**Self-propelled rail cart for steel coils**

**Who needs it, and why**
- Steel mills that move coils between two crane bays, where no crane can cross.
- The buyer is the mill's logistics department. It wants a working cart when the new bay opens.

**Load and travel**
- Rated load 110 t on four coils, at 20 m/min.
- Coils 1,750 to 2,100 mm in diameter and up to 1,300 mm wide, eyes along the track.
- An operator walks beside the cart and drives it.

**Track**
- QU100 rails, 1,435 mm between the heads, up to 200 m long.
- Slope up to 0.5 %; steps up to 1 mm at joints.
- We may specify how the rails are laid and what stands at their ends.

**Size and mass**
- At most 8.0 x 2.4 m; deck at most 750 mm above the rail.
- Loaded, it passes a door 3.2 m high.
- Own mass at most 14 t.
- At least 30 mm clear above the floor, which is level with the rail heads.

**Duty and surroundings**
- Round the clock, moving up to 40 % of the time, with no stops for charging.
- Trucks cross the track: nothing may lie on the floor.
- People cross too: nothing live within reach above 50 V AC.
- Mill scale and grease; electrical equipment to IP54.

**Safety**
- Stops loaded from full speed within 0.5 m, and holds when power fails.
- Emergency stops to ISO 13850; no restart by itself.
- A dead cart can be towed away with its coils on.

**Business**
- 40 carts a year.
- Selling price about €95,000; parts and labour at most €60,000.

**Maker**
- A heavy fabricator with cutting, forming, welding, machining and painting. Foundries, forges, moulders, heat treaters and electrical wholesalers are within a day's drive.

The designer's answer:

**Three coils load a wheel harder than four**

The rated load is 27.5 t a coil. A pitch of 1,880 mm leaves 580 mm between coils 1,300 wide and fits a deck 7,200 long. With the axles 2,500 from the middle, the end coils stand 320 outside them. An end coil therefore relieves the far axle, and three coils are the worst case. Centred on their saddles, they put 27.5 x (5.32 + 3.44 + 1.56) / 5 = 56.8 t on one axle. With half the cart's 12.5 t, that is 309 kN a wheel.

The loaded cart weighs 1,202 kN. I allow 1.5 % for rolling and flange rubbing and 0.5 % for the slope, so it needs 24 kN of pull.

**Wheels inside the depth of the deck**

A 500 mm wheel on the 84 mm flat of the rail head sees 0.418 x √(309,000 x 210,000 / (84 x 250)) = 735 MPa of contact pressure. Cast 42CrMo4 at 350 HB suits that: its surface endures about 2.76 x 350 - 70 = 896 MPa.

Girders above the wheels would be simple. But the girders are 540 deep and the wheel flanges reach 525, which puts the deck above 1,060 against a limit of 750. So the two box girders are deep only between the axles. Over the wheels they become shallow forked noses, with a slot 190 wide for each wheel. The deck comes out at 670.

The girders bend most under the two inner coils alone: 270 kN x 1.56 m = 421 kN m, shared by two. Beside the cabinet hatch each girder has about 1.9 x 10⁹ mm⁴, which gives 31 MPa and 1.4 mm of sag. Each saddle stands over two cross members, which lead its load to the girders.

**Saddles that suit the coils**

A V of 120° holds a coil without chocks. Between 1,750 and 2,100 mm the contact line moves from 38 below to 64 above the middle of the pad, so a pad 180 wide covers the range. Pads of 450 HB wear steel are screwed on, because they will wear. Saddles welded to the deck would tie a cart to one range of coils. These stand loose between bevelled stops, and the crane can change them.

**Power without a cable on the floor**

A trailing cable would lie where trucks cross. A battery would have to give up to 13.2 kW x 0.4 x 24 h = 127 kWh a day without charging stops. The rails can carry the supply instead, at 36 V, which is safe to touch.

The price is current: 13.2 kW / 0.75 / 36 V = 490 A, or about 520 A with losses. Two bronze shoes run on each rail. Each has its own 630 A fuse and 240 mm² cable, so one can carry everything while the other crosses a joint. Ramps 12 high lead the shoes over the 1 mm steps. A 31.5 kVA transformer steps the voltage up to 480 V for the inverter.

**Wheels that are live**

The wheels now carry the rails' voltage, so the two sides must be kept apart. Each bearing sits in two phenolic cups with walls of 5 mm. Half a wheel's load on 230 x 56 mm presses them with 12 MPa. Laminate liners hold the shaft seals, and a laminate disc and bushes insulate each drive coupling.

Each wheel has its own short axle between two bearings 330 apart. Bending at the outer journal is 154 kN x 87 mm, or 62 MPa on 130 mm. That journal sets the bearing, a spherical roller 22226. The outer bearing locates the wheel and the inner one floats 2 mm each way.

The cast housings bear up against a seat and back against a horn. Wheel load goes into the frame as compression, not through bolts.

**One motor for two wheels**

Two geared motors would need no through shaft, but they double the reducers and brakes. The cost aim favours one 11 kW motor and one bought reducer with an output shaft on both sides.

- Speed: 960 / 74.9 = 12.8 rpm, which is 20.1 m/min.
- Pull: 109 N m x 74.9 x 0.94 / 0.25 m = 30.7 kN, against 24 needed. The inverter gives 55 kN for starting.
- Reducer: 7.7 kN m rated and 13.8 on starting, against ratings of 12 and 24.
- Couplings: 6.9 kN m each on starting, against 10, if the wheels share evenly.
- Structure: the reducer hangs by four M20 bolts in two rows 400 apart. Starting puts 13.8 / 0.4 / 2 = 17 kN on a bolt. Four ribs tie the bed to the cross members and the deck.

**Stopping, and moving a dead cart**

A spring-applied brake of 150 N m gives 45 kN at the rims. Down the slope that leaves 39 kN, and the loaded cart stops in about 0.18 m plus the brake's reaction. Its hand release has no catch, so nobody can leave the cart unbraked. A small hatch between two coils reaches it; a bar through the lifting pipes takes the tow.

At the track's end the loaded cart carries 6.9 kJ into two rubber buffers. They sit under the deck, 320 behind its end, so the track's end posts must be at most 400 high and pass beneath the end beam.

**Forty frames a year**

At this volume the frame is mostly flat S355 plate, 15, 20 and 30 thick, cut and welded upside down on its deck. The seats of the eight housings are milled in one setting after welding, so no shims are needed. The seats stay raw for 55 mm near their corner, where the milling head cannot reach.

One sand-cast housing serves all eight places: 320 castings a year from one pattern. The wheels are sand cast too, since 160 a year would hardly pay for forging dies. Edge beams are bent sheet. Electrical units are bought.

**Cabinet and cables**

The cabinet stands in the middle bay under a deck hatch. A duct leads the fan's air through the inverter's fins. Motor, alarm and stop-button cables run in steel conduits through the cross members, and the heavy shoe cables lie in free air.

**Assembly and service**

The painted frame takes the wheel sets from below, then the geared motor. The couplings are bolted up between them, so a wheel set or the drive comes out alone. Collectors, cabinet, transformer tray and buffers follow, then the saddles.

**Check against the brief**

- 110 t and 20 m/min: met by calculation, with 31 MPa in girders that yield at 345, and 20.1 m/min; to be tested under load.
- Coil range: met with new pads. The smallest coil then clears the saddle's base by only 5 mm, so pads worn by about 4 mm must be changed.
- Slope: met with four coils, 30.7 kN against 24. With only the two saddles farthest from the drive loaded, greasy wheels grip 12.8 kN against 13.2 needed, so one coil must then go nearer the drive. Joint steps: to be tested.
- Size: met, 7.22 x 2.17 m over bolt heads and stop buttons, against 8.0 x 2.4. The deck is at 670, its saddle stops reach 740, and 750 is allowed.
- Door: met, 2,824 mm of 3,200 with the largest coil.
- Own mass: 12.5 t estimated, limit 14, to be weighed.
- Floor clearance: met clear of the rails, at 35 mm under the limit switches as set, for 30 asked. Their slots allow 20, so the setting must be checked. Over the rail heads it is less: the collectors' guide bolts hang 15 above them, and the buyer must say whether the 30 counts there too. The wheel flanges run 25 below the floor, so it needs a groove along the inside of each rail.
- No charging, nothing on the floor: met, since the rails bring the power. Heating at 40 % duty is to be tested.
- Touch voltage: met, 36 V on rails and wheels against 50; the 480 V stays inside closed units and cables.
- IP54: missed at the current collectors, which are bare; the rest is to be tested. The brake, the alarms, the stop buttons and the pendant's plug and socket sit outside the cabinet, where units without a rating could let in scale and grease. So they are ordered to IP54, the plug and socket as joined. Shoes that rub on a rail cannot be enclosed: does the buyer accept them bare at 36 V?
- Stopping within 0.5 m: to be tested, also on greasy rails with only the two saddles farthest from the drive loaded. With 128 kN on the driven wheels and a friction of 0.1, that takes about 0.4 m down the slope, plus the brake's reaction. Only 0.1 m is left for that, or 0.3 s, so the reaction time has to be worked out. Holding without power: met, 45 kN against 6 on the slope; with a lone coil farthest from the drive, greasy wheels still grip 4.4 kN against 2.0.
- Emergency stops: layout met, circuit to be tested. They are on the pendant and at both ends of the left edge, 610 above the floor (at least 600 by the standard). The right edge has none, because the pendant is there. Only the start button restores power, and it starts no travel.
- Towing loaded: not met yet. Someone must hold the brake lever throughout, about 600 mm in from the deck's edge. That arm is between coils on a moving cart, so the lever needs a self-returning pull cable with a grip that lets the helper walk clear. Its hand force has to be worked out.
- Cost: not costed. Parts and labour must be priced against the €60,000 before release. One motor, one housing pattern, flat plate and catalogue units serve it.

Weak spots: the rails must be fed every 10 m from a copper feeder, which the buyer has yet to agree to pay for. The cabinet hatch is 750 long under a 580 gap, so cabinet work may need a coil lifted off. If one driven wheel loses grip on starting, the other coupling can see more than its rating, so its maker must confirm a peak of 13.8 kN m, or it must be a size larger. A lone coil on the saddle farthest from the drive leaves only about 44 kN on the driven wheels, which may then slip or slide; it must go on another saddle. On greasy rails the cart could overrun its 0.5 m, so coil sensors must block travel while only that saddle is loaded. Their place has to be worked out, because a saddle is 1,000 long and hides a narrower coil from the deck.

Open points, none of them in the model below: release waits for the brake's pull cable and reaction time, the coil sensors, the couplings' peak rating, the costing and the buyer's answers on the collectors and the feeder.

design.py (build123d, millimetres) builds the pieces and their assembly, and ends with product, the parts list, where each made piece names the folder of its shop programs. Its other words: bodies: what moves as one, the first standing still; joins: how the copies of a body hold; joints: a tree, each at 0 in the pose drawn; lifts_off: kept on by its weight, or free to be pulled out; stops: copies that meet at the end of a range; couples: gears, screws, belts and cables; springs: their two ends; cables: drawn only; order: each copy with the way it comes from, and how far; show: about six seconds of the product at work; stands: false if it is held, hung or bolted down; mounted: what a wall, door or bench holds; carries: the load of its use; yearly: how many are made in a year; spec: the ratings, loads, sizes and flows of such a product; drives: what moves each axis; tools: tool points with their payload; unit: two parts of one bought reducer or screw; tolerances: datums, sizes and fits that matter, by piece. Part 1 of 4:

FILE: design.py
from math import copysign, cos, radians, sin, tan

from build123d import *

# Rail-fed transfer cart for four steel coils, 110 t at 20 m/min.
# x runs across the track and y along it. Heights count from the top of the rail.

# Track
GAUGE = 1435
RAIL_H, RAIL_HEAD, RAIL_FOOT, RAIL_WEB, RAIL_CORNER = 150, 100, 150, 38, 8  # crane rail QU100
RAIL_L, TRAVEL = 10000, 2200  # one length of a track that may run on for 200 m and is fed at every rail joint
RAIL_X = (GAUGE + RAIL_HEAD) / 2

# Deck
DECK_L, DECK_W, DECK_TOP, EDGE_DEPTH = 7200, 2100, 670, 210
PLATE, THICK, RIB = 20, 30, 15  # the frame's three plate thicknesses
SEAM_Y = 1770
UNDER = DECK_TOP - PLATE
EDGE_Z = DECK_TOP - EDGE_DEPTH
END_Y = DECK_L / 2 - PLATE
EDGE_T, EDGE_R = 8, 10
EDGE_SLOT_Y, EDGE_SLOT_Z, EDGE_SLOT = 2310, 622, (100, 20)
STRAP = (60, 12)
FACE_PLATE, FACE_PLATE_T, FACE_SCREWS = (270, 145), 5, (230, 105)
GRILLE_SLOT, GRILLE_SLOTS, GRILLE_PITCH, ALARM_WINDOW = (90, 10), 9, 20, (190, 100)  # the alarm shines and sounds through the face plate
HATCH_OPENING, HATCH, HATCH_T, HATCH_SCREWS = (900, 680), (1000, 750), 8, (950, 600)
HATCH_EYE, HATCH_EYE_X = 10, HATCH_SCREWS[0] / 2  # threads for eye bolts; they lie over the deck plate, so nothing drops through them
BRAKE_HATCH_AT, BRAKE_OPENING, BRAKE_HATCH = (400, -2000), (380, 340), (460, 380)  # between two coils, so that it opens on a loaded cart
BRAKE_HATCH_SCREW, HAND_SLOT = 210, (110, 30)

# Girders: deep boxes between the wheels, and shallow forked noses over them
AXLE_Y, WHEEL_X, WHEEL_D = 2500, 765, 500
AXLE_Z = WHEEL_D / 2
BOX_OFFSET, NOSE_W, WEB_OFFSET = 165, 140, 50  # housings from the wheel, and webs from the housings
SLOT_W, SLOT_TOP = 2 * BOX_OFFSET - NOSE_W, 545
INNER_WEB_X, OUTER_WEB_X = WHEEL_X - BOX_OFFSET + WEB_OFFSET, WHEEL_X + BOX_OFFSET + WEB_OFFSET
INNER_CHEEK_X, OUTER_CHEEK_X = WHEEL_X - BOX_OFFSET - WEB_OFFSET, WHEEL_X + BOX_OFFSET - WEB_OFFSET
SIDE_X = OUTER_WEB_X + PLATE / 2
BAY_X = INNER_WEB_X - PLATE / 2
NOSE_BAY_X = INNER_CHEEK_X - PLATE / 2
GIRDER_Z, HORN_Z = 130, 50
SEAT_Z = EDGE_Z - THICK
FACING, FACING_OVER = 4, 15  # the seats of housings and reducer are milled in one setting on the welded frame: depth, and reach past each part
SEAT_CLEAR = 55  # seat and horn stay raw this far from their corner, so that a milling head 140 across passes the other one
SEAT_UP, SEAT_BACK = SEAT_Z + FACING - AXLE_Z, 200  # the two seats of a corner housing, from the axle
GIRDER_END = AXLE_Y - SEAT_BACK + FACING - THICK
CHEEK_Y, NOTCH_Y, SEAT_END, SPLICE_Y, SNIPE = 2185, 2205, 2800, 2900, 20
CROSS_PITCH, CROSS_FLANGE_W = 600, 150
BAY_YS = [k * CROSS_PITCH for k in (-3, -2, -1, 1, 2, 3)]
NOSE_YS = [k * CROSS_PITCH for k in (-5, -4, 4, 5)]
DIAPHRAGM_YS = [RIB / 2 - CHEEK_Y, *[k * CROSS_PITCH for k in range(-3, 4)], CHEEK_Y - RIB / 2]
LIFT_Y, PIPE_Z, LIFT_PIPE, LIFT_PROUD = 1730, 395, (102, 10), 15  # a bar of 80 through these pipes lifts or tows the cart
OUTLET_Y, CABLE_PIPE, OUTLET_PROUD = 200, (38, 8), 10
STOP_BUTTON_Y, STOP_BUTTON_Z = 3300, 610  # at both ends of the left edge, 600 or more above the floor as ISO 13850 asks
PIPE_PLAY = 2  # a tube lies on the deck's side of its holes while the frame is welded upside down
HOOK_D, HOOK_R, HOOK_OUT, HOOK_UP, HOOK_Y, HOOK_Z = 12, 20, 45, 85, -480, 335
HOOK_FOOT = (30, 30, 6)
CONDUIT, CONDUIT_Z, SIGNAL_X, CONDUIT_OVER = (60, 5), 565, 430, 40
CONDUIT_LONG, CONDUIT_SHORT = 4 * CROSS_PITCH + 2 * CONDUIT_OVER, CROSS_PITCH + 2 * CONDUIT_OVER
BUSH_L, BUSH_T, BUSH_BARB = 15, 3, 0.6
# The buffers lie under the deck. They meet two posts of the track's end stop, 400 high at most, which pass under the end beam.
BUFFER_X, BUFFER_Z, BUFFER_D, BUFFER_L, BUFFER_STUD = 400, 265, 140, 220, 22
POST, POST_Z, POST_Y = (120, 40), 190, 3040
BRACE_L, BRACE_TOE, BRACE_RUN = 670, 60, 490
BRACE_X = 425  # off the middle of its post, between the milling head's paths over the bed and over the inner housing's seat

# Saddles and their load: coils of 1700 to 2150 lie on both pads; smaller ones need other saddles
SADDLE_W, SADDLE_L, SADDLE_H, SADDLE_PITCH, SLOPE = 1580, 1000, 215, 1880, 30
SADDLE_YS = [k * SADDLE_PITCH for k in (-1.5, -0.5, 0.5, 1.5)]
SADDLE_RIB_YS = [k * (SADDLE_L - PLATE) / 4 for k in range(-2, 3)]
COIL_D, COIL_BORE, COIL_W, COIL_Z, COIL_TAIL = 1880, 762, 1300, 1645, 10
COIL_BAND, COIL_BAND_ARC = (32, 2), 270  # the strap round a coil is drawn only above the saddle
COIL_WRAPS, WRAP_STEP = (430, 600, 760, 880), 3  # radii at which the wraps stand in and out
COIL_YS = [-2800, -830, 1130, 2940]
PAD, PAD_T, PAD_SCREWS = (180, 960), 20, (110, 245)  # the screws' pitch across and along
CAP_R, CAP_TOE = 40, 6
CONTACT_X = COIL_D / 2 * sin(radians(SLOPE))
CONTACT_Z = COIL_Z - DECK_TOP - COIL_D / 2 * cos(radians(SLOPE))
CAP_APEX = CONTACT_Z - CONTACT_X * tan(radians(SLOPE)) - (PAD_T + PLATE) / cos(radians(SLOPE))
TOE_X = (PLATE + CAP_TOE - CAP_APEX) / tan(radians(SLOPE))
KNEE_X = (SADDLE_H - PLATE - CAP_APEX) / tan(radians(SLOPE))
EYE, EYE_HOLE, EYE_Z = (80, 85), 36, 120
STOP, STOP_X, SIDE_BAR, SADDLE_PLAY = (120, 60, 70), 790, (880, 35, 50), 5
STOP_LEAD, STOP_LEAD_ANGLE = 20, 30  # stops and side bars lead a saddle in; the angle is from the vertical
CHOCK, CHOCK_XS, CHOCK_Y = (120, 50, 50), (-920, 700), -3555

# Wheel set: sizes along the axle count outward from the middle of the wheel
HUB_L, HUB_D, RIM_D, WHEEL_WEB, RECESS_DRAFT, RECESS_R = 160, 250, 390, (-20, 20), 10, 12
WEB_HOLE, WEB_HOLE_R, WEB_HOLES = 24, 167, 8
SIDE_PLAY, FLANGE_H, ROOT_R, FLANGE_LEAD, RIM_CHAMFER = 10, 25, RAIL_CORNER - 2, 5, 3
FLANK = GAUGE / 2 - SIDE_PLAY - WHEEL_X
RIM_FACE = 60
SEAT_D, HUB_PRESS, BEARING_PRESS = 160, 0.08, 0.03  # the wheels carry their torque by the press, the keys only back it up
BEARING = (130, 230, 64)  # spherical roller bearing 22226
SEAL, SEAL_PRESS = (150, 180, 15), 0.5  # lip seal DIN 3760
LIP_LEAD = (3, 7)  # depth and length of the cone that leads a seal's land in under the lip
THROWER_D, THROWER_T, DRAW_GAP, LEAD_IN = 180, 15, 2, 1
SEAT_ROOT, JOURNAL_ROOT, LAND_ROOT, BEARING_ROOT, COUPLING_ROOT = 3, 10, 4, 2.5, 5  # radii in the axle's shoulders
HUB_CHAMFER, SPACER_CHAMFER, BEARING_CHAMFER = 4, 8.5, 3  # they clear those radii
BEARING_IN, BEARING_OUT = BOX_OFFSET - BEARING[2] / 2, BOX_OFFSET + BEARING[2] / 2
SPACER_L, SPACER_BORE = BEARING_IN - HUB_L / 2, BEARING[0] + 0.1
WHEEL_KEY, COUPLING_KEY, MOTOR_KEY = (40, 22, 130, 13), (28, 16, 80, 10), (12, 8, 90, 5)  # DIN 6885 A: width, height, length, depth in the shaft
KEY_TOP_PLAY = 0.4
END_PLATE_D, END_PLATE_T, END_SCREW_R = 150, 14, 40
CUP_WALL, CUP_LIP_D, CUP_GAP, CUP_PRESS, CUP_PLAY = 5, 210, 8, 0.1, 0.15  # pressed on the bearing, a cup grows to 0.05 of play
FLOAT, END_PLAY = 2, 0.1  # a wheel's inner bearing floats by FLOAT each way; two rings take that room up in the outer housing
RING_PLAY = 0.5
BOX_W, BODY_W, BOX_D, BOX_BORE, BOX_DRAFT = 104, 100, 310, BEARING[1] + 2 * CUP_WALL, 1
FOOT_T, FOOT_REACH, HEEL_T, BOX_FILLET = 35, 225, 65, 10
BOX_CORNER, BOX_KNEE = 80, 20  # both seats fall away toward their corner, clear of the frame's weld and raw plate: over this length, by this much
BOLT_OUT, BOLT_DOWN, BOLT_SIDE, DOWEL_BACK = 190, 163, 26, 80
DOWEL_D, DOWEL_L, DOWEL_IN = 20, 50, 25
DOWEL_SLOT = (30, DOWEL_D + 0.1)  # the dowel locates a housing across the track only; along it, the horn does
CLAMP_HOLE, CLAMP_HOLES = 9, [(-170, 115), (-135, 150), (-170, -110), (125, 160)]  # they hold the housing on the mill
COVER_D, COVER_T, COVER_SCREW_R, COVER_SCREWS, SPIGOT_PLAY = 290, 15, 132, 6, 0.06
SPIGOT_L = (BOX_W - BEARING[2]) / 2 - CUP_WALL - FLOAT - END_PLAY
BOSS_D, BOSS_H, COVER_RECESS, COVER_LEAN, LABYRINTH_GAP = 215, 12, 14, 8, 1
LINER_D, LINER_L, LINER_FLANGE, LINER_PRESS, LINER_CHAMFER = 200, 27, (220, 5), 0.08, 3

# Drive
COUPLING_BORE, COUPLING_L, COUPLING_HUB_D, COUPLING_GAP = 100, 95, 156, 10
COUPLING_PRESS = 0.1  # H7/t6; the half couplings are degreased and shrunk on at 150 C, so that the seat carries the reversing torque and the key only backs it up
COUPLING_TEETH, COUPLING_TIP_D, COUPLING_ROOT_D, COUPLING_FACE = 42, 176, 162, (30, 58)
SLEEVE_D, SLEEVE_L, SLEEVE_LIP, SLEEVE_FLANGE, SLEEVE_BOLT_R, SLEEVE_BOLTS = 190, 76, 12, (270, 15), 115, 12
INSULATOR, BOLT_BUSH = (276, 4), (13.02, 19, 38, 3)  # the disc between the flanges; reamed bore, outside, collar and collar's height of a bolt's bush
FITTED_BOLT, FITTED_HEAD, THICK_WASHER = (13, 70, 22.5), (18, 8), (13, 30, 6)  # DIN 609 M12: shank, length and thread; DIN 7349 M12
AXLE_END = -(BEARING_OUT + SPACER_L + COUPLING_L)
COUPLING_X = WHEEL_X + AXLE_END - COUPLING_GAP / 2
STAGES = [(6, 17, 52), (4, 15, 71), (2.5, 17, 88)]  # module, pinion, wheel, from the output back
SHAFT_YS = [sum(m * (a + b) / 2 for m, a, b in STAGES[:k]) for k in range(4)]
REDUCER_X, CASE_W, CASE_R, CASE_WALL, CASE_ROOM = -170, 270, 175, 10, 184
GEAR_FACES = [(-88, 22), (28, 88), (-70, -25)]
REDUCER_BEARINGS = [(100, 180, 34), (55, 120, 29), (35, 80, 21), (70, 110, 20)]
REDUCER_FEET = [(x, y) for x in (-165, 165) for y in (-160, 240)]
BED_W, BED_CORNER, BED_YS = 400, 25, (-2700, -2190, -3 * CROSS_PITCH)  # the bed's two ends and its butt weld; it ends under a cross web, short of the lifting bar
BED_SEAT_R, BED_SEAT_OVER = 40, 25  # the cutter turns back in the front seat, short of the buffer brace: its radius, and its reach behind the foot
BED_RIB_BAYS, BED_RIB_PLAY = [(k * CROSS_PITCH, (k + 1) * CROSS_PITCH) for k in (-5, -4)], 5  # the cross members at each rib's ends, and its room beside their flanges
BED_RIB_X = 135  # from the middle of the bed, just inside the reducer's bolts
MOTOR_Y, MOTOR_X = SHAFT_YS[3] - AXLE_Y, REDUCER_X + CASE_W / 2
MOTOR_FLANGE, MOTOR_SPIGOT, MOTOR_BOLT_R, MOTOR_SHAFT = (350, 18), (250, 5), 150, (42, 110)  # IEC 160 B5
MOTOR_D, MOTOR_FINS_D, MOTOR_L, ROTOR_D, CORE, MOTOR_JOURNAL = 260, 305, 450, 180, (130, 330), 45
TERMINAL_BOX, TERMINAL_Z, TERMINAL_TOP = 150, 170, 230
BRAKE_D, BRAKE_DISC, ARMATURE_T, BRAKE_GAP, MAGNET_T = 240, (180, 16), 18, 0.5, 60
BRAKE_SCREW_R, BRAKE_SPRING_R, BRAKE_SPRING = 105, 50, (16, 30)
MAGNET_Z = MOTOR_L + BRAKE_DISC[1] + ARMATURE_T + BRAKE_GAP
FAN_Z, FAN_L, FAN_D, FAN_BORE, COWL, COWL_D, COWL_SCREW_Z = 560, 30, 250, 35, (405, 610), 310, 425  # the tail leaves room to draw the brake off it
RELEASE_Z, RELEASE_YOKE, RELEASE_PIN, RELEASE_LEVER, RELEASE_SLOT = MAGNET_Z + 15, (8, 20), 10, (14, 310), (44, 16)
RELEASE_ARM, RELEASE_OFFSET, RELEASE_PLAY = 14, 20, 1  # the arms that pull the armature: width, distance from the pivots, and play at their pins

# Current collectors
COLLECTOR_OFFSET = 1080  # a rail's two shoes lie this far ahead of and behind the transformer, on cables of one length
BLOCK, BLOCK_BOLT, GUIDE_OFFSET = (350, 90, 45), 155, 100
SHOE, SHOE_SCREW, CARRIER = (90, 60, 35), 22, (250, 70, 12)
RAMP_ANGLE, RAMP_H = 20, 12  # to the rail; with 8 worn off, 4 are left for the steps of 1 that GB 50278 allows
GUIDE_D, GUIDE_PLAY, GUIDE_BUSH, GUIDE_PRESS, SHOE_DROP, SHOE_LIFT = 18, 0.1, (24, 30), 0.05, 10, 15
BLOCK_Z, CARRIER_TOP = GIRDER_Z - BLOCK[2], SHOE[2] + CARRIER[2]
GUIDE_Z = SHOE[2] - SHOE_DROP
SPRING_D, SPRING_WIRE, SPRING_COILS, SPRING_FREE, SPRING_FITTED = 32, 3, 4, 52, BLOCK_Z - CARRIER_TOP
LUG_T, LUG_W, LUG_L, LUG_BARREL, LUG_UP, FEED_D = 4, 38, 80, 42, 8, 27
FUSE_HOLDER, FUSE_X, FUSE_OFFSET, FUSE_SCREW = (150, 56, 55), 715, 590, 42  # under the girder, where a hand reaches it from the side
FUSE_FLAG = (14, 4, 45)  # the indicator: across, proud, and from the middle

# Supply and control
TRAY, TRAY_Y, TRAY_BOLT_X, TRAY_BOLT_Y = (1980, 620), -900, 815, 200
TRANSFORMER, TRANSFORMER_FEET = (460, 380, 440), (520, 300)
CABINET, SHEET, SHEET_R, LIP = (800, 560, 380), 3, 3, 30
GASKET_T, LID_STOP, CLINCH = 6, (12, 2.8, 4), (11, 4, 8.7, 0.9)  # CLINCH: body and shank of a self-clinching nut M6
CABINET_Z, CABINET_BOLTS, BEARER_W = GIRDER_Z + THICK + PLATE, (660, 400), 80
LID = (CABINET[0] + 2 * LIP, CABINET[1] + 2 * LIP)
LID_SCREW_XS, LID_SCREW_YS, LID_SCREW_EDGE = (-360, -120, 120, 360), (-200, 0, 200), 11  # along the long and the short sides
PANEL, PANEL_T, STAND_OFF = (770, 520), 5, (20, 4.5, 15)
PANEL_TOP = CABINET_Z + SHEET + STAND_OFF[2] + PANEL_T
GLAND_Z, LOW_GLAND_Z, SIDE_GLAND = 510, 300, (OUTLET_Y, PIPE_Z)
WALL_GLANDS = {  # wall, x, height and thread
    "supply": (-1, -270, GLAND_Z, 25), "motor": (-1, 240, GLAND_Z, 25), "brake": (-1, 100, GLAND_Z, 16), "resistor": (-1, 40, GLAND_Z, 16),
    "near alarm": (-1, -320, GLAND_Z, 16), "near stop": (-1, -365, GLAND_Z, 16), "far alarm": (1, -320, GLAND_Z, 16), "far stop": (1, -365, GLAND_Z, 16),
    "right limit": (-1, -160, GLAND_Z, 16), "left limit": (-1, -325, LOW_GLAND_Z, 16), "earth": (-1, -370, LOW_GLAND_Z, 16), "cut-out": (-1, -20, GLAND_Z, 16)}
LID_HANDLE, LID_HANDLE_D, LID_HANDLE_R, LID_HANDLE_X = (130, 50), 10, 20, 280
WALL_EARTH_X, LID_EARTH, FRAME_EARTH_X, EARTH_BOSS, EARTH_LUG = -100, (-100, 150), -520, (30, 30, 20), (24, 1.5, 3)  # lug: reach, thickness, height of its wire
VENT_Z, VENT_OPENING, VENT_SCREWS, FILTER, FAN_BOX = 295, 177, 190, (204, 20), (170, 70)  # the cut-out of a size 204 filter fan
EAR, EAR_T = 10, 5
# On the panel every unit lies with its depth along x: the inverter in line with fan and exit filter, power on one side of it and control on the other.
UNITS = {  # x, y, width, depth and height
    "Inverter": (0, 0, 250, 400, 220), "Main breaker": (-240, -OUTLET_Y, 110, 100, 230), "Main contactor": (-70, -205, 85, 125, 130),
    "Brake rectifier": (80, -205, 55, 70, 80), "Control supply": (230, -210, 70, 130, 120),
    "Safety relay": (120, 205, 45, 100, 110), "Terminal strip": (-130, 205, 45, 280, 45), "Braking resistor": (470, TRAY_Y, 60, 240, 60)}
FINS, FIN_FOOT = {"Inverter": 90, "Braking resistor": 36}, 12  # height of the air channels, and of the plate under them
DUCT_H, DUCT_PLAY, DUCT_FOOT, DUCT_SCREW_EDGE, DUCT_SCREW_XS = 200, 2, 30, 12, (235, 365)  # the duct from the fan to the inverter
PANEL_UNITS = [name for name in UNITS if name != "Braking resistor"]  # the resistor stands outside, on the tray
BREAKER_SHAFT, SHAFT_SQUARE, SQUARE_L, SQUARE_RAMP = 14, 10, 25, 30  # the round shaft to the handle on the left girder, with square ends and their run-out angle
BREAKER_HUB, SHAFT_SOCKET, SOCKET_PLAY = (30, 10), 20, 0.2
BUSHING_L, BUSHING_PLAY, SHAFT_CORD, SHAFT_GROOVE, SHAFT_GROOVE_Z = 20, 0.1, 2, (17.3, 2.7), 12  # O-ring 14 x 2, squeezed by 18% in its groove
ALARM_Y, ALARM_D, ALARM_H, ALARM_SCREW_R = 3480, 130, 60, 77
SWITCH, SWITCH_X, SWITCH_SCREW, SWITCH_SINK = (120, 50, 35), 330, 40, 10  # each reads a magnet set flush in its own lane of the floor
SWITCH_GAP, SWITCH_SET = 35, 15  # from its face to the floor, and how far the bracket's slots let it up and down
BRACKET, BRACKET_T, BRACKET_R, BRACKET_BOLT, SWITCH_BACK = (70, 145, 85), 5, 10, 18, 80  # width, reach and height
ENTRY_L = 25  # the cable glands of bought units
PENDANT, PENDANT_AT, PENDANT_WAY = (66, 56, 260), (1520, 3230, 715), (0.1, 0.85, 0.5)
PENDANT_BUTTONS, PENDANT_STOP = (84, 116, 148, 180), 226  # from the cord's end
CORD_SAG = [(1150, 900, 180, (0.15, 1, -0.2)), (1250, 1700, 120, (0.13, 1, 0.05)), (1420, 2700, 405, (0.2, 1, 0.5))]

PITCH = {4: 0.7, 5: 0.8, 6: 1, 8: 1.25, 10: 1.5, 12: 1.75, 16: 2, 20: 2.5, 24: 3}
CLEAR = {4: 4.5, 5: 5.5, 6: 6.6, 8: 9, 10: 11, 12: 13.5, 16: 17.5, 20: 22, 24: 26}
HEX = {6: (10, 4), 8: (13, 5.3), 10: (16, 6.4), 12: (18, 7.5), 16: (24, 10), 20: (30, 12.5), 24: (36, 15)}
CAP = {4: (7, 3), 5: (8.5, 4), 6: (10, 5), 10: (16, 8)}
WASHER, FAN_WASHER, BRACKET_WASHER = (13, 24, 2.5), (13.5, 44, 4), (8.4, 16, 1.6)  # ISO 7089 M12, ISO 7094 M12, ISO 7089 M8
LOCK_NUT = {4: (7, 3.2, 5), 12: (18, 10.8, 14.4)}  # ISO 10511: across flats, hexagon and height
# Wedge-locking washers; screws that have neither these nor a lock nut go in with threadlocker
LOCK_WASHER = {10: (10.7, 16.6, 2), 12: (13, 19.5, 2), 16: (17, 25.4, 3.4), 20: (21.4, 30.7, 3.4), 24: (25.3, 39, 3.4)}
FINE = 1.5  # pitch of the cable entry threads, EN 60423
# Blind threads: size, length of thread, depth drilled
ALARM_TAP, COVER_TAP, END_TAP, HEEL_TAP, BUFFER_TAP = (6, 11, 14), (10, 20, 26), (12, 26, 32), (24, 42, 52), (16, 26, 33)
GUIDE_TAP, SHOE_TAP, EARTH_TAP, NIPPLE_TAP, OUTLET_TAP, BRACKET_TAP = (12, 32, 37), (10, 20, 25), (6, 12, 16), (10, 12), (25, 18, 24), (8, 16, 21)

UP = (Align.CENTER, Align.CENTER, Align.MIN)
DOWN = (Align.CENTER, Align.CENTER, Align.MAX)
EX, EY, EZ = Vector(1, 0, 0), Vector(0, 1, 0), Vector(0, 0, 1)


def four(x, y):
    """The corners of a centred hole pattern."""
    return [(a * x / 2, b * y / 2) for a in (-1, 1) for b in (-1, 1)]


def pair(offset, z=0):
    return [(-offset, 0, z), (offset, 0, z)]


def unit_holes(name):
    """Screw holes in the ears of an electrical unit, about its own middle."""
    _, _, w, d, _ = UNITS[name]
    return [(x, s * (d / 2 + EAR)) for x in ([0] if w < 100 else [EAR - w / 2, w / 2 - EAR]) for s in (-1, 1)]


def ring(radius, count, start=0):
    return [(radius * cos(radians(start + k * 360 / count)), radius * sin(radians(start + k * 360 / count))) for k in range(count)]


def through(d):
    Cylinder(d / 2, 200, mode=Mode.SUBTRACT)


def drilled(d, depth):
    """A blind hole with its drill point, down from the current locations."""
    Cylinder(d / 2, depth, align=DOWN, mode=Mode.SUBTRACT)
    with Locations((0, 0, -depth)):
        Cone(0, d / 2, d / 2 / tan(radians(59)), align=DOWN, mode=Mode.SUBTRACT)


def tapped(d, length, depth, pitch=None):
    Cylinder(d / 2, length, align=DOWN, mode=Mode.SUBTRACT)
    drilled(d - (pitch or PITCH[d]), depth)


def countersunk(d):
    """For an ISO 10642 head."""
    through(CLEAR[d])
    Cone(0, 1.12 * d, 1.12 * d, align=DOWN, mode=Mode.SUBTRACT)


def turned(points):
    """A half section (radius, z), ready to revolve about z."""
    with BuildSketch(Plane.XZ) as section:
        with BuildLine():
            Polyline(*points, close=True)
        make_face()
    return section.sketch


def outline(points):
    with BuildSketch() as sketch:
        with BuildLine():
            Polyline(*points, close=True)
        make_face()
    return sketch.sketch


def near(corners, *spots):
    return [v for v in corners if any((Vector(v) - Vector(s)).length < 0.01 for s in spots)]


def tube(d, wall, length):
    with BuildPart() as part:
        with BuildSketch():
            Circle(d / 2)
            Circle(d / 2 - wall, mode=Mode.SUBTRACT)
        extrude(amount=length)
    return part.part


def bar(length, width, height):
    with BuildPart() as part:
        Box(length, width, height, align=UP)
    return part.part


# ---------------------------------------------------------------- Welded frame
# Plates lie in their own xy plane, most with z = 0 halfway through.

def make_deck_middle():
    with BuildPart() as part:
        with BuildSketch():
            Rectangle(DECK_W, 2 * SEAM_Y)
            RectangleRounded(*HATCH_OPENING, PLATE, mode=Mode.SUBTRACT)
        extrude(amount=PLATE / 2, both=True)
        with Locations(*four(*HATCH_SCREWS)):
            through(8)
    return part.part


DECK_END_L = DECK_L / 2 - SEAM_Y
ALARM_HOLES = [(x, ALARM_Y - SEAM_Y - DECK_END_L / 2 + y, -PLATE / 2) for x, y in ring(ALARM_SCREW_R, 3, 90)]


def make_deck_end():
    with BuildPart() as part:
        Box(DECK_W, DECK_END_L, PLATE)
        with Locations(*[Plane(spot, z_dir=-EZ) for spot in ALARM_HOLES]):
            tapped(*ALARM_TAP)
    return part.part


BRAKE_OPENING_AT = (-BRAKE_HATCH_AT[0], -BRAKE_HATCH_AT[1] - SEAM_Y - DECK_END_L / 2)
BRAKE_HATCH_HOLES = [(BRAKE_OPENING_AT[0] + s * BRAKE_HATCH_SCREW, BRAKE_OPENING_AT[1]) for s in (-1, 1)]


def make_deck_drive_end():
    """The brake is released, set and relined through its opening."""
    with BuildPart() as part:
        add(make_deck_end())
        with BuildSketch(), Locations(BRAKE_OPENING_AT):
            RectangleRounded(*BRAKE_OPENING, 2 * PLATE)
        extrude(amount=PLATE, both=True, mode=Mode.SUBTRACT)
        with Locations(*BRAKE_HATCH_HOLES):
            through(8)
    return part.part


DEEP, SHALLOW = UNDER - GIRDER_Z - THICK, UNDER - EDGE_Z
STOP_PIPE_LEVEL = STOP_BUTTON_Z - PIPE_PLAY / 2 - UNDER


def make_girder_web():
    level = PIPE_Z - PIPE_PLAY / 2 - UNDER
    half = [(SPLICE_Y, 0), (SPLICE_Y, -SHALLOW), (GIRDER_END, -SHALLOW), (GIRDER_END, -DEEP)]
    with BuildPart() as part:
        extrude(outline([(-x, y) for x, y in half] + half[::-1]), PLATE / 2, both=True)
        with Locations((-LIFT_Y, level), (LIFT_Y, level)):
            through(LIFT_PIPE[0] + PIPE_PLAY)
        with Locations((OUTLET_Y, level)):
            through(CABLE_PIPE[0] + PIPE_PLAY)
    return part.part


def make_web_tip():
    """Butt welded to each end of a girder web, beyond the wheels: a whole web is too long to paint"""
    with BuildPart() as part:
        Box(END_Y - SPLICE_Y, SHALLOW, PLATE, align=(Align.MIN, Align.MAX, Align.CENTER))
        with Locations((STOP_BUTTON_Y - SPLICE_Y, STOP_PIPE_LEVEL)):
            through(CABLE_PIPE[0] + PIPE_PLAY)
    return part.part


def make_cheek():
    """The second web of each prong of a nose, with a leg behind the horn."""
    leg, length = GIRDER_END - CHEEK_Y, END_Y - CHEEK_Y
    with BuildPart() as part:
        extrude(outline([(0, 0), (0, -DEEP), (leg, -DEEP), (leg, -SHALLOW), (length, -SHALLOW), (length, 0)]), PLATE / 2, both=True)
        with Locations((STOP_BUTTON_Y - CHEEK_Y, STOP_PIPE_LEVEL)):
            through(CABLE_PIPE[0] + PIPE_PLAY)
    return part.part


TRAY_HOLES = [(TRAY_Y + s * TRAY_BOLT_Y, TRAY_BOLT_X - WHEEL_X) for s in (-1, 1)]
BLOCK_HOLES = [(TRAY_Y + end * COLLECTOR_OFFSET + s * BLOCK_BOLT, RAIL_X - WHEEL_X) for end in (-1, 1) for s in (-1, 1)]
FUSE_HOLES = [(TRAY_Y + end * FUSE_OFFSET, FUSE_X + s * FUSE_SCREW - WHEEL_X) for end in (-1, 1) for s in (-1, 1)]


def make_girder_flange():
    outside, inside, ear = BOX_OFFSET + NOSE_W / 2, BAY_X - PLATE / 2 - WHEEL_X, CHEEK_Y - RIB
    half = [(ear, inside), (ear, -outside), (GIRDER_END, -outside), (GIRDER_END, -SLOT_W / 2), (NOTCH_Y, -SLOT_W / 2),
            (NOTCH_Y, SLOT_W / 2), (GIRDER_END, SLOT_W / 2), (GIRDER_END, outside)]
    with BuildPart() as part:
        extrude(outline(half + [(-x, y) for x, y in half[::-1]]), THICK / 2, both=True)
        with Locations(*TRAY_HOLES):
            through(16)
        with Locations(*BLOCK_HOLES):
            through(12)
        with Locations(*FUSE_HOLES):
            through(8)
    return part.part


SEAT_HOLES = [(BOLT_OUT, s * BOLT_SIDE) for s in (-1, 1)]
SEAT_SPAN = (SEAT_CLEAR - SEAT_BACK, FOOT_REACH + FACING_OVER)


def make_nose_flange():
    """Butt welded to the seat plate: the two in one are too long for the mill"""
    return bar(DECK_L / 2 - SEAT_END, NOSE_W, THICK)


def make_seat_plate():
    """The upper seat of a housing, faced on its underside; the origin is over the axle."""
    with BuildPart() as part:
        with Locations((GIRDER_END - AXLE_Y, 0)):
            Box(SEAT_END - GIRDER_END, NOSE_W, THICK, align=(Align.MIN, Align.CENTER, Align.CENTER))
        with Locations((SEAT_SPAN[0], 0, -THICK / 2)):
            Box(SEAT_SPAN[1] - SEAT_SPAN[0], NOSE_W, FACING, align=(Align.MIN, Align.CENTER, Align.MIN), mode=Mode.SUBTRACT)
        with BuildSketch(), Locations((-DOWEL_BACK, 0)):
            SlotOverall(*DOWEL_SLOT)
        extrude(amount=THICK, both=True, mode=Mode.SUBTRACT)
        chamfer(part.faces().filter_by(Axis.Z).group_by(Axis.Z)[1][0].inner_wires()[0].edges(), LEAD_IN)
        with Locations(*SEAT_HOLES):
            through(24)
    return part.part


HORN_HOLES = [(s * BOLT_SIDE, -BOLT_DOWN) for s in (-1, 1)]
HORN_SPAN = (HORN_Z - AXLE_Z, SEAT_UP - SEAT_CLEAR)


def make_horn():
    """The upright seat of a housing, faced on its +z side; the origin is level with the axle."""
    with BuildPart() as part:
        with Locations((0, SEAT_Z - AXLE_Z)):
            Box(NOSE_W, SEAT_Z - HORN_Z, THICK, align=(Align.CENTER, Align.MAX, Align.CENTER))
        with Locations((0, HORN_SPAN[0], THICK / 2)):
            Box(NOSE_W, HORN_SPAN[1] - HORN_SPAN[0], FACING, align=(Align.CENTER, Align.MIN, Align.MAX), mode=Mode.SUBTRACT)
        with Locations(*HORN_HOLES):
            through(CLEAR[24])
    return part.part


def sniped_plate(width, height, holes=()):
    """Hangs from y = 0; its upper corners are cut back to clear the long welds and to vent the cells."""
    with BuildPart() as part:
        with BuildSketch() as sketch:
            Rectangle(width, height, align=(Align.CENTER, Align.MAX))
            chamfer(sketch.vertices().group_by(Axis.Y)[-1], SNIPE)
        extrude(amount=RIB / 2, both=True)
        for x in holes:
            with Locations(*[(s * x, CONDUIT_Z - PIPE_PLAY / 2 - UNDER) for s in (-1, 1)]):
                through(CONDUIT[0] + PIPE_PLAY)
    return part.part


def make_diaphragm():
    return sniped_plate(OUTER_WEB_X - INNER_WEB_X - PLATE, DEEP)


def make_slot_rib():
    return sniped_plate(OUTER_CHEEK_X - INNER_WEB_X - PLATE, UNDER - SLOT_TOP)


def make_cross_web():
    return sniped_plate(2 * BAY_X, SHALLOW - PLATE, (SIGNAL_X,))


def make_nose_cross_web():
    return sniped_plate(2 * NOSE_BAY_X, SHALLOW - PLATE, (SIGNAL_X,))


def make_cross_flange():
    return bar(2 * BAY_X, CROSS_FLANGE_W, PLATE)


def make_nose_cross_flange():
    return bar(2 * NOSE_BAY_X, CROSS_FLANGE_W, PLATE)


FACE_HOLES = [(x, y + FACE_PLATE[1] / 2) for x, y in four(*FACE_SCREWS)]


def make_end_beam():
    with BuildPart() as part:
        with BuildSketch():
            Rectangle(DECK_W, SHALLOW, align=(Align.CENTER, Align.MIN))
            with Locations((-WHEEL_X, 0), (WHEEL_X, 0)):
                RectangleRounded(SLOT_W, 2 * (SLOT_TOP - EDGE_Z), PLATE / 2, mode=Mode.SUBTRACT)
            with Locations((0, FACE_PLATE[1] / 2)):
                RectangleRounded(*ALARM_WINDOW, PLATE / 2, mode=Mode.SUBTRACT)
        extrude(amount=PLATE / 2, both=True)
        with Locations(*FACE_HOLES):
            through(8)
    return part.part


def make_face_plate():
    with BuildPart() as part:
        with BuildSketch():
            RectangleRounded(*FACE_PLATE, FACE_PLATE_T)
            with GridLocations(GRILLE_PITCH, 0, GRILLE_SLOTS, 1):
                SlotOverall(*GRILLE_SLOT, rotation=90, mode=Mode.SUBTRACT)
        extrude(amount=FACE_PLATE_T)
        with Locations(*four(*FACE_SCREWS)):
            through(CLEAR[8])
    return part.part


EDGE_RETURN, EDGE_END_L = DECK_W / 2 - SIDE_X, END_Y - SEAM_Y
EDGE_SLOT_X, EDGE_STOP_X = EDGE_SLOT_Y - SEAM_Y - EDGE_END_L / 2, STOP_BUTTON_Y - SEAM_Y - EDGE_END_L / 2


def edge_beam(length, slot_x=None, stop_x=None):
    """A bent angle along x. Its outer face is z = 0, its top edge y = 0, and its return points to +z."""
    with BuildPart() as part:
        with BuildSketch(Plane.YZ) as section:
            Polygon((0, 0), (0, EDGE_T), (EDGE_T - SHALLOW, EDGE_T), (EDGE_T - SHALLOW, EDGE_RETURN), (-SHALLOW, EDGE_RETURN), (-SHALLOW, 0), align=None)
            fillet(near(section.vertices(), (-SHALLOW, 0)), EDGE_R + EDGE_T)
            fillet(near(section.vertices(), (EDGE_T - SHALLOW, EDGE_T)), EDGE_R)
        extrude(amount=length / 2, both=True)
        if slot_x is not None:
            with BuildSketch():
                with Locations((slot_x, EDGE_SLOT_Z - UNDER)):
                    SlotOverall(*EDGE_SLOT)
            extrude(amount=EDGE_T, mode=Mode.SUBTRACT)
        if stop_x is not None:
            with Locations((stop_x, STOP_PIPE_LEVEL)):
                through(CABLE_PIPE[0] + PIPE_PLAY)
    return part.part


def make_edge_beam_middle():
    return edge_beam(2 * SEAM_Y)


def make_edge_beam_left():
    return edge_beam(EDGE_END_L, -EDGE_SLOT_X)


def make_edge_beam_right():
    return edge_beam(EDGE_END_L, EDGE_SLOT_X)


def make_edge_beam_near_stop():
    return edge_beam(EDGE_END_L, -EDGE_SLOT_X, -EDGE_STOP_X)


def make_edge_beam_far_stop():
    return edge_beam(EDGE_END_L, EDGE_SLOT_X, EDGE_STOP_X)


def make_strap():
    return bar(EDGE_DEPTH, *STRAP)


def make_lifting_pipe():
    return tube(*LIFT_PIPE, SIDE_X - BAY_X + 2 * LIFT_PROUD)


CABLE_PIPE_L, STOP_PIPE_L = SIDE_X - BAY_X + 2 * OUTLET_PROUD, DECK_W / 2 - NOSE_BAY_X + 2 * OUTLET_PROUD


def outlet_pipe(length):
    with BuildPart() as part:
        add(tube(*CABLE_PIPE, length))
        with Locations((0, 0, length)):
            tapped(*OUTLET_TAP, FINE)
    return part.part


def make_cable_pipe():
    return outlet_pipe(CABLE_PIPE_L)


def make_stop_pipe():
    """Leads a stop button's cable through the nose, above the wheel's slot."""
    return outlet_pipe(STOP_PIPE_L)


def make_conduit():
    return tube(*CONDUIT, CONDUIT_LONG)


def make_motor_conduit():
    return tube(*CONDUIT, CONDUIT_SHORT)


def make_bush(d, wall):
    """Barbed rubber that keeps cables off the cut end of a tube; its flange lies on z = 0."""
    spigot, pitch = d / 2 - wall, BUSH_L / 3
    barbs = [p for k in range(3) for p in ((spigot - BUSH_BARB, k * pitch - BUSH_L), (spigot + BUSH_BARB, (k + 0.8) * pitch - BUSH_L))]
    with BuildPart() as part:
        revolve(turned([(spigot - BUSH_T, -BUSH_L), *barbs, (spigot, 0), (d / 2, 0), (d / 2, BUSH_T), (spigot - BUSH_T, BUSH_T)]), Axis.Z)
        fillet(part.edges().filter_by(GeomType.CIRCLE).group_by(Axis.Z)[-1], BUSH_T - 1)
    return part.part


def make_hook_foot():
    return bar(*HOOK_FOOT)


def make_hook():
    """The pendant is parked here, by its coiled cord."""
    with BuildPart() as part:
        with BuildLine(Plane.XZ):
            FilletPolyline((0, 0), (HOOK_OUT, 0), (HOOK_OUT, HOOK_UP), radius=HOOK_R)
        with BuildSketch(Plane.YZ):
            Circle(HOOK_D / 2)
        sweep()
    return part.part


BED_SEAT_YS, BED_SEAT_W = sorted({y for _, y in REDUCER_FEET}), 2 * (THICK + FACING_OVER)
BED_TURN = (REDUCER_FEET[0][0], BED_SEAT_YS[0] + THICK + BED_SEAT_OVER - BED_SEAT_R)  # centre of the front seat's round corner
BED_CLAMP_HOLES = [(x, y - copysign(BED_SEAT_W, y)) for x, y in REDUCER_FEET]  # they hold the plate on the mill


def make_bed_plate():
    """Carries the reducer on two faced seats; the origin is over its output shaft."""
    with BuildPart() as part:
        with BuildSketch() as plate:
            with Locations((0, BED_YS[0] + AXLE_Y)):
                Rectangle(BED_W, BED_YS[1] - BED_YS[0], align=(Align.CENTER, Align.MIN))
            fillet(plate.vertices().group_by(Axis.Y)[0], BED_CORNER)
        extrude(amount=THICK / 2, both=True)
        with BuildSketch(Plane.XY.offset(-THICK / 2)):
            with Locations((BED_TURN[0] - BED_SEAT_R, BED_TURN[1] + BED_SEAT_R)):
                RectangleRounded(2 * BED_W, BED_W, BED_SEAT_R, align=(Align.MIN, Align.MAX))
            with Locations((0, BED_SEAT_YS[1])):
                Rectangle(BED_W, BED_SEAT_W)
        extrude(amount=FACING, mode=Mode.SUBTRACT)
        with Locations(*REDUCER_FEET):
            through(20)
        with Locations(*BED_CLAMP_HOLES):
            through(CLAMP_HOLE)
    return part.part


def make_bed_tie():
    """Carries the bed plate on to the next cross member: the two in one are too long for the mill"""
    with BuildPart() as part:
        Box(BED_W, BED_YS[2] - BED_YS[1], THICK, align=(Align.CENTER, Align.MIN, Align.CENTER))
    return part.part


def make_bed_rib():
    """Stands on the bed between two cross members, beside the reducer's bolts, and leads the reducer's torque into them and the deck.
    It is bevelled and welded right through to the bed, from outside, before the seats are milled and tapped"""
    end, ledge, notch = (CROSS_PITCH - RIB) / 2, PLATE - SHALLOW, (CROSS_PITCH - CROSS_FLANGE_W) / 2 - BED_RIB_PLAY
    half = [(end - SNIPE, 0), (end, -SNIPE), (end, ledge + SNIPE), (end - SNIPE, ledge), (notch, ledge), (notch - SNIPE, -SHALLOW)]
    with BuildPart() as part:
        extrude(outline([(-x, y) for x, y in half] + half[::-1]), PLATE / 2, both=True)
    return part.part


BEARER_HOLES = [(s * CABINET_BOLTS[0] / 2, 0) for s in (-1, 1)]


def make_bearer():
    with BuildPart() as part:
        Box(2 * BAY_X, BEARER_W, PLATE, align=UP)
        with Locations(*BEARER_HOLES):
            through(10)
    return part.part


POST_L = EDGE_Z - POST_Z
POST_HOLE = (BUFFER_Z - POST_Z - POST_L / 2, 0, POST[1])


def make_buffer_post():
    with BuildPart() as part:
        Box(POST_L, *POST, align=UP)
        with Locations(POST_HOLE):
            tapped(*BUFFER_TAP)
    return part.part


def make_buffer_brace():
    heel = POST_L - PLATE
    with BuildPart() as part:
        extrude(outline([(0, 0), (0, -heel), (BRACE_TOE, -heel), (BRACE_RUN, -BRACE_TOE), (BRACE_L, -BRACE_TOE), (BRACE_L, 0)]), PLATE / 2, both=True)
    return part.part


def make_earth_boss():
    with BuildPart() as part:
        Box(*EARTH_BOSS, align=UP)
        with Locations((0, 0, EARTH_BOSS[2])):
            tapped(*EARTH_TAP)
    return part.part


def stop_section(width, height):
    """Bevelled on the -y side, which faces the saddle."""
    drop = STOP_LEAD / tan(radians(STOP_LEAD_ANGLE))
    return [(-width / 2, 0), (width / 2, 0), (width / 2, height), (STOP_LEAD - width / 2, height), (-width / 2, height - drop)]


def stop_bar(length, width, height):
    with BuildPart() as part:
        extrude(Plane.YZ * outline(stop_section(width, height)), length / 2, both=True)
    return part.part


def make_end_stop():
    return stop_bar(*STOP)


def make_side_bar():
    return stop_bar(*SIDE_BAR)


def make_chock():
    return bar(*CHOCK)


def make_hatch():
    with BuildPart() as part:
        with BuildSketch():
            RectangleRounded(*HATCH, PLATE)
        extrude(amount=-HATCH_T)
        with Locations(*pair(HATCH_EYE_X)):
            through(HATCH_EYE)
        with Locations(*four(*HATCH_SCREWS)):
            countersunk(8)
    return part.part


def make_brake_hatch():
    with BuildPart() as part:
        with BuildSketch():
            RectangleRounded(*BRAKE_HATCH, PLATE)
            SlotOverall(*HAND_SLOT, mode=Mode.SUBTRACT)
        extrude(amount=-HATCH_T)
        with Locations(*pair(BRAKE_HATCH_SCREW)):
            countersunk(8)
    return part.part


TRAY_BOLTS = four(2 * TRAY_BOLT_X, 2 * TRAY_BOLT_Y)
TRANSFORMER_HOLES = four(*TRANSFORMER_FEET)
BRACKET_HOLES = [(sx * SWITCH_X + s * BRACKET_BOLT, TRAY[1] / 2, 0) for sx in (-1, 1) for s in (-1, 1)]
RESISTOR_HOLES = [(UNITS["Braking resistor"][0] + x, y) for x, y in unit_holes("Braking resistor")]


def make_tray():
    with BuildPart() as part:
        with BuildSketch():
            RectangleRounded(*TRAY, PLATE)
        extrude(amount=PLATE / 2, both=True)
        with Locations(*TRAY_BOLTS):
            through(CLEAR[16])
        with Locations(*TRANSFORMER_HOLES):
            through(12)
        with Locations(*RESISTOR_HOLES):
            through(5)
        with Locations(*[Plane(spot, z_dir=EY) for spot in BRACKET_HOLES]):
            tapped(*BRACKET_TAP)
    return part.part


BRACKET_Z = SWITCH_GAP + SWITCH[2]
BRACKET_SLOT, BRACKET_SLOT_Z = (2 * SWITCH_SET + CLEAR[8], CLEAR[8]), GIRDER_Z - PLATE / 2 - BRACKET_Z
SWITCH_HOLES = [(0, s * SWITCH_SCREW - SWITCH_BACK) for s in (-1, 1)]


def make_switch_bracket():
    """A limit switch hangs under z = 0; the upright's face y = 0 lies against the tray's edge"""
    (width, reach, height), t = BRACKET, BRACKET_T
    with BuildPart() as part:
        with BuildSketch(Plane.YZ) as section:
            Polygon((-reach, 0), (t, 0), (t, height), (0, height), (0, t), (-reach, t), align=None)
            fillet(near(section.vertices(), (t, 0)), BRACKET_R + t)
            fillet(near(section.vertices(), (0, t)), BRACKET_R)
        extrude(amount=width / 2, both=True)
        with BuildSketch(Plane.XZ), Locations((-BRACKET_BOLT, BRACKET_SLOT_Z), (BRACKET_BOLT, BRACKET_SLOT_Z)):
            SlotOverall(*BRACKET_SLOT, rotation=90)
        extrude(amount=t, both=True, mode=Mode.SUBTRACT)
        with Locations(*SWITCH_HOLES):
            through(6)
    return part.part


# ---------------------------------------------------------------- Saddle
# Rib and cap share the saddle's origin: the middle of the underside of its base.

SLOPE_UP = Vector(cos(radians(SLOPE)), 0, sin(radians(SLOPE)))
SLOPE_OUT = Vector(-sin(radians(SLOPE)), 0, cos(radians(SLOPE)))
PAD_FACE = Plane((CONTACT_X, 0, CONTACT_Z), SLOPE_UP, SLOPE_OUT)
PAD_HOLES = [(s * PAD_SCREWS[0] / 2, k * PAD_SCREWS[1]) for s in (-1, 1) for k in (-1.5, -0.5, 0.5, 1.5)]


def make_saddle_base():
    with BuildPart() as part:
        Box(SADDLE_W, SADDLE_L, PLATE)
    return part.part


def make_saddle_rib():
    back, top = SADDLE_W / 2 - PLATE, SADDLE_H - PLATE
    with BuildPart() as part:
        with BuildSketch() as sketch:
            Polygon((TOE_X, PLATE), (back, PLATE), (back, top), (KNEE_X, top), (TOE_X, PLATE + CAP_TOE), align=None)
            fillet(near(sketch.vertices(), (KNEE_X, top)), CAP_R)
        extrude(amount=PLATE / 2, both=True)
    return part.part


def make_saddle_cap():
    toe, knee = (TOE_X, PLATE + CAP_TOE), (KNEE_X, SADDLE_H - PLATE)
    outer_knee = (KNEE_X - PLATE * tan(radians(SLOPE / 2)), SADDLE_H)
    with BuildPart() as part:
        with BuildSketch(Plane.XZ) as section:
            Polygon(toe, knee, (SADDLE_W / 2, knee[1]), (SADDLE_W / 2, SADDLE_H), outer_knee, (toe[0] + PLATE * SLOPE_OUT.X, toe[1] + PLATE * SLOPE_OUT.Z), align=None)
            fillet(near(section.vertices(), knee), CAP_R)
            fillet(near(section.vertices(), outer_knee), CAP_R + PLATE)
        extrude(amount=SADDLE_L / 2, both=True)
        with Locations(PAD_FACE), Locations(*PAD_HOLES):
            through(12)
    return part.part


def make_saddle_side():
    with BuildPart() as part:
        Box(SADDLE_L, SADDLE_H - 2 * PLATE, PLATE)
    return part.part


def make_saddle_eye():
    with BuildPart() as part:
        with BuildSketch() as sketch:
            Rectangle(*EYE, align=(Align.MIN, Align.CENTER))
            fillet(sketch.vertices().group_by(Axis.X)[-1], PLATE)
            with Locations((EYE[0] / 2, 0)):
                Circle(EYE_HOLE / 2, mode=Mode.SUBTRACT)
        extrude(amount=PLATE / 2, both=True)
    return part.part


def make_wear_pad():
    with BuildPart() as part:
        with BuildSketch():
            RectangleRounded(*PAD, PAD_T)
        extrude(amount=-PAD_T)
        with Locations(*PAD_HOLES):
            countersunk(12)
    return part.part

def make_coil():
    """The load: hot-rolled strip, with the tail of its last wrap, uneven faces and a strap."""
    with BuildPart() as part:
        with BuildSketch():
            Circle(COIL_D / 2)
            with Locations(Rotation(0, 0, 75) * Location((2 * COIL_TAIL, 0))):
                Circle(COIL_D / 2 - COIL_TAIL)
            Circle(COIL_BORE / 2, mode=Mode.SUBTRACT)
        extrude(amount=COIL_W / 2, both=True)
        for inner, outer in (COIL_WRAPS[:2], COIL_WRAPS[2:]):
            with Locations((0, 0, -COIL_W / 2), (0, 0, COIL_W / 2 - WRAP_STEP)):
                add(tube(2 * outer, outer - inner, WRAP_STEP), mode=Mode.SUBTRACT)
        with BuildSketch(Plane.XZ.rotated((0, 0, 90 - COIL_BAND_ARC / 2))), Locations((COIL_D / 2 + COIL_BAND[1], 0)):
            Rectangle(COIL_TAIL, COIL_BAND[0], align=(Align.MAX, Align.CENTER))
        revolve(axis=Axis.Z, revolution_arc=COIL_BAND_ARC)
    return part.part


def make_rail():
    head, web, foot = RAIL_HEAD / 2, RAIL_WEB / 2, RAIL_FOOT / 2
    half = [(foot, -RAIL_H), (foot, 14 - RAIL_H), (web, 32 - RAIL_H), (web, -48), (head, -34), (head, 0)]
    with BuildPart() as part:
        with BuildSketch(Plane.XZ) as section:
            Polygon(*half, *[(-x, z) for x, z in half[::-1]], align=None)
            fillet(section.vertices().group_by(Axis.Y)[-1], RAIL_CORNER)
        extrude(amount=RAIL_L / 2, both=True)
    return part.part


# ---------------------------------------------------------------- Wheel set
# Round pieces stand on their own z axis, which points outward along the axle.

def hub_keyway(bore, key, length):
    """Along z, on the +x side of a bore."""
    Box(bore / 2 + key[1] - key[3] + KEY_TOP_PLAY, key[0], length, align=(Align.MIN, Align.CENTER, Align.CENTER), mode=Mode.SUBTRACT)


def key_seat(d, z):
    """The floor of a keyseat on the +x side of a shaft, given the radius that is left."""
    return Plane((d, 0, z), EZ, EX)


def key_outline(key, plane):
    with BuildSketch(plane) as sketch:
        SlotOverall(key[2], key[0])
    return sketch.sketch


WHEEL_KEY_SEAT = key_seat(SEAT_D / 2 - WHEEL_KEY[3], 0)
AXLE_KEY_SEAT = key_seat(COUPLING_BORE / 2 - COUPLING_KEY[3], AXLE_END + COUPLING_L / 2)


def wheel_recess(web, way):
    """The cast hollow between hub and rim: from a face of the web, up (1) or down (-1)."""
    reach = HUB_L / 2
    lean = reach * tan(radians(RECESS_DRAFT))
    floor = [(HUB_D / 2 + lean, web), (RIM_D / 2, web)]
    with BuildSketch(Plane.XZ) as section:
        Polygon(*(floor + [(RIM_D / 2 + lean, web + way * reach), (HUB_D / 2, web + way * reach)])[::way], align=None)
        fillet(near(section.vertices(), *floor), RECESS_R)
    return section.sketch


def make_wheel():
    """Single flange, 1435 mm gauge on QU100 rail; the root is smaller than the rail's corner, so the tread stays down while the flank steers."""
    tread, tip, bore, back, c = WHEEL_D / 2, WHEEL_D / 2 + FLANGE_H, SEAT_D / 2, -HUB_L / 2, RIM_CHAMFER
    with BuildPart() as part:
        with BuildSketch(Plane.XZ) as section:
            Polygon((bore, back + HUB_CHAMFER), (bore + HUB_CHAMFER, back), (tip - c, back), (tip, back + c), (tip, FLANK - FLANGE_LEAD), (tip - FLANGE_LEAD, FLANK),
                    (tread, FLANK), (tread, RIM_FACE - c), (tread - c, RIM_FACE), (RIM_D / 2 - RECESS_R, RIM_FACE), (RIM_D / 2 - RECESS_R, -back),
                    (bore + HUB_CHAMFER, -back), (bore, -back - HUB_CHAMFER), align=None)
            fillet(near(section.vertices(), (tread, FLANK)), ROOT_R)
        revolve(axis=Axis.Z)
        revolve(wheel_recess(WHEEL_WEB[0], -1), Axis.Z, mode=Mode.SUBTRACT)
        revolve(wheel_recess(WHEEL_WEB[1], 1), Axis.Z, mode=Mode.SUBTRACT)
        hub_keyway(SEAT_D, WHEEL_KEY, HUB_L)
        with PolarLocations(WEB_HOLE_R, WEB_HOLES):
            through(WEB_HOLE)
    return part.part


JOURNAL_D, AXLE_TIP = BEARING[0] + BEARING_PRESS, BEARING_OUT - DRAW_GAP
# Steps of an axle from its collar out to each end: diameter, z where it ends, and the radius at its root
COLLAR = (-HUB_L / 2 - THROWER_T, -HUB_L / 2)
OUTER_STEPS = [(SEAT_D + HUB_PRESS, HUB_L / 2 - DRAW_GAP, SEAT_ROOT), (JOURNAL_D, AXLE_TIP, JOURNAL_ROOT)]
IDLE_STEPS = [(SEAL[0], -BEARING_IN, LAND_ROOT), (JOURNAL_D, -AXLE_TIP, BEARING_ROOT)]
DRIVE_STEPS = [(SEAL[0], -BEARING_IN, LAND_ROOT), (JOURNAL_D, -BEARING_OUT - SPACER_L + DRAW_GAP, BEARING_ROOT), (COUPLING_BORE + COUPLING_PRESS, AXLE_END, COUPLING_ROOT)]
CENTRE_D = 10  # 60 degree centre hole


def step_lead(d):
    """Depth and length of the lead-in on a step of the axle."""
    return LIP_LEAD if d == SEAL[0] else (LEAD_IN, LEAD_IN)


def stepped(steps, start):
    """Half section from the collar's face at start to the end, with a lead-in on each step."""
    way, points = (1 if steps[0][1] > start else -1), []
    for d, end, _ in [(THROWER_D, start, 0), *steps]:
        depth, length = step_lead(d)
        points += [(d / 2, start)] * (end != start) + [(d / 2, end - way * length), (d / 2 - depth, end)]
        start = end
    return points + [(CENTRE_D / 2, start), (0, start - way * CENTRE_D / 2 / tan(radians(30)))]


def axle(inner_steps):
    with BuildPart() as part:
        with BuildSketch(Plane.XZ) as section:
            add(outline(stepped(inner_steps, COLLAR[0])[::-1] + stepped(OUTER_STEPS, COLLAR[1])))
            for steps, shoulder in zip((inner_steps, OUTER_STEPS), COLLAR):
                for d, end, root in steps:
                    fillet(near(section.vertices(), (d / 2, shoulder)), root)
                    shoulder = end
        revolve(axis=Axis.Z)
        extrude(key_outline(WHEEL_KEY, WHEEL_KEY_SEAT), WHEEL_KEY[1], mode=Mode.SUBTRACT)
        with Locations(*[(x, y, AXLE_TIP) for x, y in ring(END_SCREW_R, 3)]):
            tapped(*END_TAP)
    return part.part


def make_idle_axle():
    with BuildPart() as part:
        add(axle(IDLE_STEPS))
        with Locations(*[Plane((x, y, -AXLE_TIP), z_dir=-EZ) for x, y in ring(END_SCREW_R, 3)]):
            tapped(*END_TAP)
    return part.part


def make_drive_axle():
    with BuildPart() as part:
        add(axle(DRIVE_STEPS))
        extrude(key_outline(COUPLING_KEY, AXLE_KEY_SEAT), COUPLING_KEY[1], mode=Mode.SUBTRACT)
    return part.part


def make_spacer():
    """The lip seal runs on its land; its flange throws scale off."""
    bore, land, flange, c = SPACER_BORE / 2, SEAL[0] / 2, THROWER_D / 2, LEAD_IN
    with BuildPart() as part:
        revolve(turned([(bore, SPACER_CHAMFER), (bore + SPACER_CHAMFER, 0), (flange - c, 0), (flange, c), (flange, THROWER_T - c), (flange - c, THROWER_T), (land, THROWER_T),
                        (land, SPACER_L - LIP_LEAD[1]), (land - LIP_LEAD[0], SPACER_L), (bore + c, SPACER_L), (bore, SPACER_L - c)]), Axis.Z)
    return part.part


def make_end_plate():
    with BuildPart() as part:
        Cylinder(END_PLATE_D / 2, END_PLATE_T, align=UP)
        chamfer(part.edges().filter_by(GeomType.CIRCLE), LEAD_IN)
        with Locations(*ring(END_SCREW_R, 3)):
            through(CLEAR[12])
    return part.part


CUP_L = (BEARING[2] - CUP_GAP) / 2


def make_insulating_cup():
    """Two of them keep a bearing, and so its rail, off the frame; grease comes in between them."""
    lip, bore, outside, c = CUP_LIP_D / 2, (BEARING[1] - CUP_PRESS) / 2, (BOX_BORE - CUP_PLAY) / 2, LEAD_IN
    with BuildPart() as part:
        revolve(turned([(lip, 0), (bore, 0), (bore, c - CUP_L), (bore + c, -CUP_L), (outside - c, -CUP_L), (outside, c - CUP_L),
                        (outside, CUP_WALL - c), (outside - c, CUP_WALL), (lip, CUP_WALL)]), Axis.Z)
    return part.part


def make_locating_ring():
    return tube(BOX_BORE - RING_PLAY, (BOX_BORE - RING_PLAY - CUP_LIP_D) / 2, FLOAT)


def housing_outline(stock=0):
    """x points to the end of the cart and y up; stock lies on the two seats and under the bolt heads."""
    back, top, bottom, under = -SEAT_BACK - stock, SEAT_UP + stock, HORN_Z - AXLE_Z, SEAT_UP - FOOT_T - stock
    heel = HEEL_T - SEAT_BACK
    with BuildSketch() as sketch:
        Polygon((back, bottom), (heel, bottom), (0, -BOX_D / 4), (0, under), (FOOT_REACH, under), (FOOT_REACH, top),
                (BOX_CORNER - SEAT_BACK, top), (BOX_KNEE - SEAT_BACK, SEAT_UP - BOX_KNEE), (back, SEAT_UP - BOX_CORNER), align=None)
        Circle(BOX_D / 2)
        crotches = [v for v in sketch.vertices() if abs(Vector(v).length - BOX_D / 2) < 0.01 and abs(v.Y) > 1]
        fillet(crotches + near(sketch.vertices(), (heel, bottom)), BOX_FILLET)
    return sketch.sketch


HOUSING_STOCK, SPOT_X, PAD_R = 3, 160, BOX_D / 2 - 2
COVER_HOLES = ring(COVER_SCREW_R, COVER_SCREWS, 30)
